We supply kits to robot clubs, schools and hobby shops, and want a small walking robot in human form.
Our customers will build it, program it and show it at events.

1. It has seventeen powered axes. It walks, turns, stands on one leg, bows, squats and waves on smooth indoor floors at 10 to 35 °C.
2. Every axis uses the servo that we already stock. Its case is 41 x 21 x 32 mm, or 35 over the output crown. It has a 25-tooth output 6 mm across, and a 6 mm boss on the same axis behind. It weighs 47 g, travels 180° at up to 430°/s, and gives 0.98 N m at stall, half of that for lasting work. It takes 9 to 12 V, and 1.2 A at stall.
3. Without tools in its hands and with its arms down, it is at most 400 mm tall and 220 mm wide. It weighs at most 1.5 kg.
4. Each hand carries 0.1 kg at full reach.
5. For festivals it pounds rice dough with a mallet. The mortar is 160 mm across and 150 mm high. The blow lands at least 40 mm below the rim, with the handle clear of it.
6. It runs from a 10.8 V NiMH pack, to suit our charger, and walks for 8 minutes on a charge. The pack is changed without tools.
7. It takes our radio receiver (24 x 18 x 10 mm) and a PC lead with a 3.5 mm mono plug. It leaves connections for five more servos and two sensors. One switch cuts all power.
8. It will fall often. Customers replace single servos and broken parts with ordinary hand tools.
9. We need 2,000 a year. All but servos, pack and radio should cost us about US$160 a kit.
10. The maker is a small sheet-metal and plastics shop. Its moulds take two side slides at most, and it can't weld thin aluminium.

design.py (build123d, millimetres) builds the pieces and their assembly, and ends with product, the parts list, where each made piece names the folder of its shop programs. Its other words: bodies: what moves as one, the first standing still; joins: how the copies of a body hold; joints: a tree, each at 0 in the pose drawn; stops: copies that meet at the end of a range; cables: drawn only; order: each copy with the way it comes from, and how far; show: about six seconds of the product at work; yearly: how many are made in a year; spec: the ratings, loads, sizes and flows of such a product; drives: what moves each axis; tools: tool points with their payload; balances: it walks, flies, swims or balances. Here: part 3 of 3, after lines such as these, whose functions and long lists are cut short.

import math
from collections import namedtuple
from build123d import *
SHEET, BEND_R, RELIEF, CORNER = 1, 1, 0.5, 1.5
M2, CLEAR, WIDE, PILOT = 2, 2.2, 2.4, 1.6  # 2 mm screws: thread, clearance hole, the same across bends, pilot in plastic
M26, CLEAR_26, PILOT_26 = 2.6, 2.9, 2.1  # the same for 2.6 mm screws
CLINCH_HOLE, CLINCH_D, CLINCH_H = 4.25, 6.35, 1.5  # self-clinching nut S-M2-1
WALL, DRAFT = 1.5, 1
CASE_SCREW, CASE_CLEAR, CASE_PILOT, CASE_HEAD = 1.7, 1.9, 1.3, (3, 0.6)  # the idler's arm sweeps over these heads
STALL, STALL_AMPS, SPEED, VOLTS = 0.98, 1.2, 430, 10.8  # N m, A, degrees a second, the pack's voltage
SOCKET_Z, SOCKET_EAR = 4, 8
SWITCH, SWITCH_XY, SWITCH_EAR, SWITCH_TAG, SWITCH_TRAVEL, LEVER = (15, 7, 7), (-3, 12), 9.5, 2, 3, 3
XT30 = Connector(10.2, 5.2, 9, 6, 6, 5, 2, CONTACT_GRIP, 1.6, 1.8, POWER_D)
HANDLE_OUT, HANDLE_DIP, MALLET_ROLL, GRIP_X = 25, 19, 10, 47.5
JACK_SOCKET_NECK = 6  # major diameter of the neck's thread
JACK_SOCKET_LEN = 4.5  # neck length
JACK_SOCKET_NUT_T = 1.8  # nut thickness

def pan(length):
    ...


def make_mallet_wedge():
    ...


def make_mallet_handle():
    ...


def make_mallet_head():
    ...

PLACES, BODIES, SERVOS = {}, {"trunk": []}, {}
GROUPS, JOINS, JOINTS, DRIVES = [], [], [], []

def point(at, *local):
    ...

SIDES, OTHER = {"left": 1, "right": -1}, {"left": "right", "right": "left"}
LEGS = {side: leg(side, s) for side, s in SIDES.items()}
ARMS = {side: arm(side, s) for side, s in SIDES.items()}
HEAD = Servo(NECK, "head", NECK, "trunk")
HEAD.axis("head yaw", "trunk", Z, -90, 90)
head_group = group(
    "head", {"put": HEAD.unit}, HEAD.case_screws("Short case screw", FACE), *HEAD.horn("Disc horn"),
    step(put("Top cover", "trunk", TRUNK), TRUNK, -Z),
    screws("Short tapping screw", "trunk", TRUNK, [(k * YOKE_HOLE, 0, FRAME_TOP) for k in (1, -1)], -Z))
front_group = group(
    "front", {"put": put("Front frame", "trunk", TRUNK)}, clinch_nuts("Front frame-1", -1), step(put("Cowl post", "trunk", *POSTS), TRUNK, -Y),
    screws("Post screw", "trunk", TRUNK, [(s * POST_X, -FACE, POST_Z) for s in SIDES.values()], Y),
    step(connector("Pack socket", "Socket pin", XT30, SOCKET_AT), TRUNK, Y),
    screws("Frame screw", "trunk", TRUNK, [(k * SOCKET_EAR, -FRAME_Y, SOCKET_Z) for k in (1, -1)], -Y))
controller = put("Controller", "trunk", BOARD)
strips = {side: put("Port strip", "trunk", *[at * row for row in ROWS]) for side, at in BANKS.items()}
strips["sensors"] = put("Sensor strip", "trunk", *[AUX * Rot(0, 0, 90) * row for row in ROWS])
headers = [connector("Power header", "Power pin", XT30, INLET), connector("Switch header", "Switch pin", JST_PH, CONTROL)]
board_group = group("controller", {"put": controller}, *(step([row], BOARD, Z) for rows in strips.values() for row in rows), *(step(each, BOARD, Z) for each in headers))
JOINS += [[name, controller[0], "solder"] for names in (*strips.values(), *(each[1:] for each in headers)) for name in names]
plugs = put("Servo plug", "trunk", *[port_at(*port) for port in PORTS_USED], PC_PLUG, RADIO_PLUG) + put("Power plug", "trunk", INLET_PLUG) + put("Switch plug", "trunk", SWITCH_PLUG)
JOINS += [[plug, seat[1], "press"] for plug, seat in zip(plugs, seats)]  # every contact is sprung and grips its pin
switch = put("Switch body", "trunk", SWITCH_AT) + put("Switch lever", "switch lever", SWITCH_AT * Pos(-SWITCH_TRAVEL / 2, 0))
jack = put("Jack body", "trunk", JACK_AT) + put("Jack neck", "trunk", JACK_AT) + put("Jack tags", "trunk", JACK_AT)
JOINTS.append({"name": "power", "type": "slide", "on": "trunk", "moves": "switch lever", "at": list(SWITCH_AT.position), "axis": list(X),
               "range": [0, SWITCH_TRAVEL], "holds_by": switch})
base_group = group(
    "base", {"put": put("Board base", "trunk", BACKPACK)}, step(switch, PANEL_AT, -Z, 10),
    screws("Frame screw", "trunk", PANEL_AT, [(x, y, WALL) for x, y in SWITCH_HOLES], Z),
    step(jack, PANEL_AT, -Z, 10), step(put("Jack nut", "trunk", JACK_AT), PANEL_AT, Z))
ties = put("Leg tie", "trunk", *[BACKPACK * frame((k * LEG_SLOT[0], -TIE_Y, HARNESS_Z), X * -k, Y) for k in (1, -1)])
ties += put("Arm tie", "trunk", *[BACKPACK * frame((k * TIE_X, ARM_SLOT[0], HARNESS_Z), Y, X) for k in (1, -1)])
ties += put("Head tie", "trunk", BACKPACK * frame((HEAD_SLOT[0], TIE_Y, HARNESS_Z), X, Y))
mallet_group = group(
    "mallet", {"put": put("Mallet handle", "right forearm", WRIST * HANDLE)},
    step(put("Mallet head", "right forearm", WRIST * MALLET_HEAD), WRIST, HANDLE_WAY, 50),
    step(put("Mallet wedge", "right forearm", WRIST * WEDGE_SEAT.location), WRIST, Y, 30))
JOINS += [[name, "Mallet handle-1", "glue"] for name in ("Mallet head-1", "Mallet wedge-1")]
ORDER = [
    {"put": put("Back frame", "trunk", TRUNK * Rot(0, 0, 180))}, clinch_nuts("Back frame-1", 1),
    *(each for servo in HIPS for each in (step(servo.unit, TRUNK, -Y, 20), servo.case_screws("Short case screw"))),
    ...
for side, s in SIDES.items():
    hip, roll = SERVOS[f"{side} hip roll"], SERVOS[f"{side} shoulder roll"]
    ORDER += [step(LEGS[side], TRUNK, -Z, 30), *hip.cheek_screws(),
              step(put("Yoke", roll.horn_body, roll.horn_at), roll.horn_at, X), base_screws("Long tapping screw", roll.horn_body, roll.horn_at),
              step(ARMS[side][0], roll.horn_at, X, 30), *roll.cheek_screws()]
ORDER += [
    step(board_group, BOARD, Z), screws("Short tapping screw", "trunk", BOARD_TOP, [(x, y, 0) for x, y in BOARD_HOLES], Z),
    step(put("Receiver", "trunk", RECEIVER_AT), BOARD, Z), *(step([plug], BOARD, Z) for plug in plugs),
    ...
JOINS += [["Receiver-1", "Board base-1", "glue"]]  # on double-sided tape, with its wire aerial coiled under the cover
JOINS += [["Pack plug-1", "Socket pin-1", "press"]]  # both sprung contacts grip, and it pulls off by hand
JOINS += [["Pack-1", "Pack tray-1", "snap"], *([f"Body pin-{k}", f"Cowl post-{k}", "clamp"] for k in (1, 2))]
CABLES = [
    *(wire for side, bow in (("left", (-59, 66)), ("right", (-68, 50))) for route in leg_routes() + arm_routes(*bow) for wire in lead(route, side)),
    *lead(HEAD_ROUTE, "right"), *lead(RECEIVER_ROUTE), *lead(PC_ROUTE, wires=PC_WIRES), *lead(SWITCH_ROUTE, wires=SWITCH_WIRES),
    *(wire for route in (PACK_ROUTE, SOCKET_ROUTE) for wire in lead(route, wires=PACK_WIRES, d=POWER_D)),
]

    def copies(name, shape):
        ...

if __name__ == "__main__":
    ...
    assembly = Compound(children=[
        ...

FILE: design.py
        *copies("Base screw", pan(8)),  # Base screw
        *copies("Mallet handle", make_mallet_handle()),  # Mallet handle
        *copies("Mallet head", make_mallet_head()),  # Mallet head
        *copies("Mallet wedge", make_mallet_wedge()),  # Mallet wedge
    ])


def made(material, finish, *names, **more):
    return {name: {"folder": name.lower().replace(" ", "_"), "material": material, "finish": finish, **more} for name in names}


def bought(what, material, finish, grams, **more):
    return {"bought": what, "material": material, "finish": finish, "grams": grams, **more}


def thread_forming(what, d, length, pitch, grams, finish="nickel"):
    return bought(what, "steel", finish, grams, threads=[{"male": True, "d": d, "pitch": -pitch, "from": [0, 0, 0], "to": [0, 0, -length]}])


def tapped(x, top, depth):
    return [{"male": False, "d": M2, "pitch": 0.4, "from": [k * x, 0, top], "to": [k * x, 0, top - depth]} for k in (1, -1)]


SERVO_UNIT = "hobby servo KRS-788HV, digital, 9 to 12 V, 0.98 N m, 180 deg, 1.2 A at stall"
SWITCH_UNIT, JACK_UNIT = "panel slide switch SPST with detent, 0.5 A 30 V", "audio jack socket 3.5 mm, mono, panel"
HEADER_UNIT, SOCKET_UNIT, PLUG_UNIT = (f"XT30 2-pin {part}, 15 A, 30 A in peaks" for part in ("board header", "panel socket", "plug"))
CONTROL_UNIT = "JST PH 2-pin header, 2 A"
STAND = {joint["name"]: 0 for joint in JOINTS if joint["type"] == "hinge"}


def squat(side, depth):
    """Bends a leg and keeps its sole level."""
    return {f"{side} hip pitch": depth, f"{side} knee": 2 * depth, f"{side} ankle pitch": depth}


def sway(angle):
    """Swings both legs to the left and keeps the soles level, which puts the weight on the right foot."""
    return {"left hip roll": angle, "right hip roll": -angle, "left ankle roll": -angle, "right ankle roll": angle}


def arms(pitch, roll, elbow):
    return {f"{side} {joint}": angle for side in SIDES for joint, angle in (("shoulder pitch", pitch), ("shoulder roll", roll), ("elbow", elbow))}


RAISED = {**STAND, **arms(100, 15, 0)}
STRUCK = {**arms(13, 15, 0), **squat("left", 10), **squat("right", 10)}  # the mallet stands upright, its face 100 above the floor, at the front right

product = {
    "name": "Kondo KHR-2HV humanoid robot",
    "yearly": 2000,
    "pieces": {
        **made("aluminium 5052-H32", "aluminium", "Back frame", "Front frame", "Shoulder bracket", "Servo bracket", "Left shin frame", "Right shin frame", "Toe angle", "Heel angle"),
        **made("PA6-GF30", "#9aa6a8 plastic", "Yoke"),
        **made("acetal (POM)", "black plastic", "Arm horn", "Disc horn", "Idler", "Frame spacer", "Cowl post"),
        **made("PA6", "black plastic", "Cable guide"),
        **made("ABS", "black plastic", "Sole", "Wrist block", "Board base", "Board cover", "Pack tray"),
        **made("ABS", "#dcdce2 plastic", "Chest cowl"),
        **made("PC", "#d8dcda plastic", "Top cover", "Left hand", "Right hand"),
        **made("FR4", "green", "Controller"),
        **made("pine", "pine", "Mallet head"),
        **made("beech", "beech", "Mallet handle"),
        **made("ABS", "#b8934c plastic", "Mallet wedge"),
        "Servo case": bought(SERVO_UNIT, "PA6-GF30", "#1c1c20 plastic", 42.5),  # with its lead; output, horn, case screws and plug bring it to about 47 g
        "Servo output": bought(SERVO_UNIT, "acetal (POM)", "white plastic", 1),
        "Pack": bought("NiMH battery pack, 9 high-rate AAA cells, 10.8 V 800 mAh, 0.27 ohm, with 6 A PTC strap and lead", "steel", "#2f6f4a plastic", 115),
        "Pack plug": bought(PLUG_UNIT, "PA6", "yellow plastic", 0.8),
        "Switch body": bought(SWITCH_UNIT, "steel", "zinc steel", 2.5, threads=tapped(SWITCH_EAR, 0, M2)),
        "Switch lever": bought(SWITCH_UNIT, "acetal (POM)", "black plastic", 0.2),
        "Jack body": bought(JACK_UNIT, "PA6-GF30", "black plastic", 0.57),
        "Jack neck": bought(JACK_UNIT, "brass C360", "nickel", 0.59, threads=[{"male": True, "d": JACK_SOCKET_NECK, "pitch": 0.5, "from": [0, 0, 0], "to": [0, 0, JACK_SOCKET_LEN]}]),
        "Jack tags": bought(JACK_UNIT, "brass C260", "tinned", 0.024),
        "Jack nut": bought(JACK_UNIT, "brass C360", "nickel", 0.42,
                           threads=[{"male": False, "d": JACK_SOCKET_NECK, "pitch": 0.5, "from": [0, 0, WALL], "to": [0, 0, WALL + JACK_SOCKET_NUT_T]}]),
        "Receiver": bought("micro radio receiver, 5 V 20 mA, serial output", "ABS", "black plastic", 7),
        "Pack socket": bought(SOCKET_UNIT, "PA6", "yellow plastic", 0.7, threads=tapped(SOCKET_EAR, XT30.height - SHEET, 3)),
        "Socket pin": bought(SOCKET_UNIT, "brass C260", "gold", 0.25),
        "Port strip": bought("pin header 1x12, 2.54 mm pitch, 3 A a pin", "brass C260", "black plastic", 0.7),
        "Sensor strip": bought("pin header 1x5, 2.54 mm pitch, 3 A a pin", "brass C260", "black plastic", 0.3),
        "Power header": bought(HEADER_UNIT, "PA6", "yellow plastic", 0.3),
        "Power pin": bought(HEADER_UNIT, "brass C260", "gold", 0.25),
        "Switch header": bought(CONTROL_UNIT, "PA6", "white plastic", 0.1),
        "Switch pin": bought(CONTROL_UNIT, "brass C260", "tinned", 0.03),
        "Switch plug": bought("JST PH 2-pin plug, 2 A", "PA6", "white plastic", 0.1),
        "Servo plug": bought("3-pin servo plug, 2.54 mm pitch, 3 A", "PA6", "black plastic", 0.4),
        "Power plug": bought(PLUG_UNIT, "PA6", "yellow plastic", 0.8),
        "Body pin": bought("R-clip body pin 1 mm, for 5 mm post", "spring steel", "blackened steel", 0.2, flexible=True),
        "Leg tie": bought("cable tie 2.5 x 100, round five leads", "PA6", "black plastic", 0.1),
        "Arm tie": bought("cable tie 2.5 x 100, round two leads", "PA6", "black plastic", 0.1),
        "Head tie": bought("cable tie 2.5 x 100, round one lead", "PA6", "black plastic", 0.1),
        "Clinch nut": bought("self-clinching nut S-M2-1, knurled", "steel", "zinc steel", 0.4,
                             threads=[{"male": False, "d": M2, "pitch": 0.4, "from": [0, 0, SHEET - 0.03], "to": [0, 0, -CLINCH_H]}]),
        "Case screw": thread_forming("low-head tapping screw 1.7 x 32", CASE_SCREW, 32, 0.5, 0.5, "blackened steel"),
        "Short case screw": thread_forming("low-head tapping screw 1.7 x 28", CASE_SCREW, 28, 0.5, 0.44, "blackened steel"),
        "Plate screw": thread_forming("low-head tapping screw 1.7 x 5", CASE_SCREW, 5, 0.5, 0.1, "blackened steel"),
        "Centre screw": thread_forming("washer-head tapping screw 2.6 x 6", M26, 6, 0.9, 0.5),
        "Cheek screw": thread_forming("low-head tapping screw 2 x 5", M2, 5, 0.6, 0.18),
        "Idler screw": thread_forming("low-head tapping screw 2 x 4", M2, 4, 0.6, 0.16),
        "Tab screw": thread_forming("low-head tapping screw 2 x 6", M2, 6, 0.6, 0.2),
        "Guide screw": thread_forming("low-head tapping screw 2 x 10", M2, 10, 0.6, 0.28),
        "Short tapping screw": {"bought": "TAPPING 2x6", "finish": "nickel"},
        "Long tapping screw": {"bought": "TAPPING 2x8", "finish": "nickel"},
        "Post screw": {"bought": "TAPPING 2.6x6", "finish": "nickel"},
        "Spacer screw": {"bought": "TAPPING 2.6x8", "finish": "blackened steel"},
        # The machine screws are locked by a nylon patch on their threads
        "Frame screw": {"bought": "ISO7045 M2x4", "finish": "nickel"},
        "Top screw": {"bought": "ISO7045 M2x4", "finish": "blackened steel"},
        "Bracket screw": {"bought": "ISO7045 M2x6", "finish": "nickel"},
        "Base screw": {"bought": "ISO7045 M2x8", "finish": "nickel"},
    },
    "bodies": BODIES,
    "joins": JOINS,
    "joints": JOINTS,
    "stops": [{"joint": "power", "at": end, "between": switch} for end in (0, SWITCH_TRAVEL)],
    "drives": DRIVES,
    "tools": [{"on": hand, "at": list(point(wrist, GRIP_X, 0, 0)), "payload_kg": 0.1} for _, _, wrist, hand in ARMS.values()],
    "balances": True,
    "cables": CABLES,
    "order": GROUPS + ORDER,

    "show": [
        {"move": {"head yaw": 60, **sway(9), "left shoulder roll": 40}, "seconds": 0.5},
        {"move": squat("left", 30), "seconds": 0.35},
        {"move": squat("left", 0), "seconds": 0.35},
        {"move": {"head yaw": -40, **sway(-9), "left shoulder roll": 10, "right shoulder roll": 30, "right shoulder pitch": 20}, "seconds": 0.6},
        {"move": squat("right", 30), "seconds": 0.35},
        {"move": squat("right", 0), "seconds": 0.35},
        {"move": RAISED, "seconds": 1},
        {"move": STRUCK, "seconds": 0.5},
        {"move": RAISED, "seconds": 0.9},
        {"move": STRUCK, "seconds": 0.5},
        {"move": {**STAND, "left shoulder roll": 120, "left elbow": -45}, "seconds": 0.8},
        {"move": STAND, "seconds": 0.7},
    ],
    "spec": {"grams": 1290, "volts": VOLTS},
}
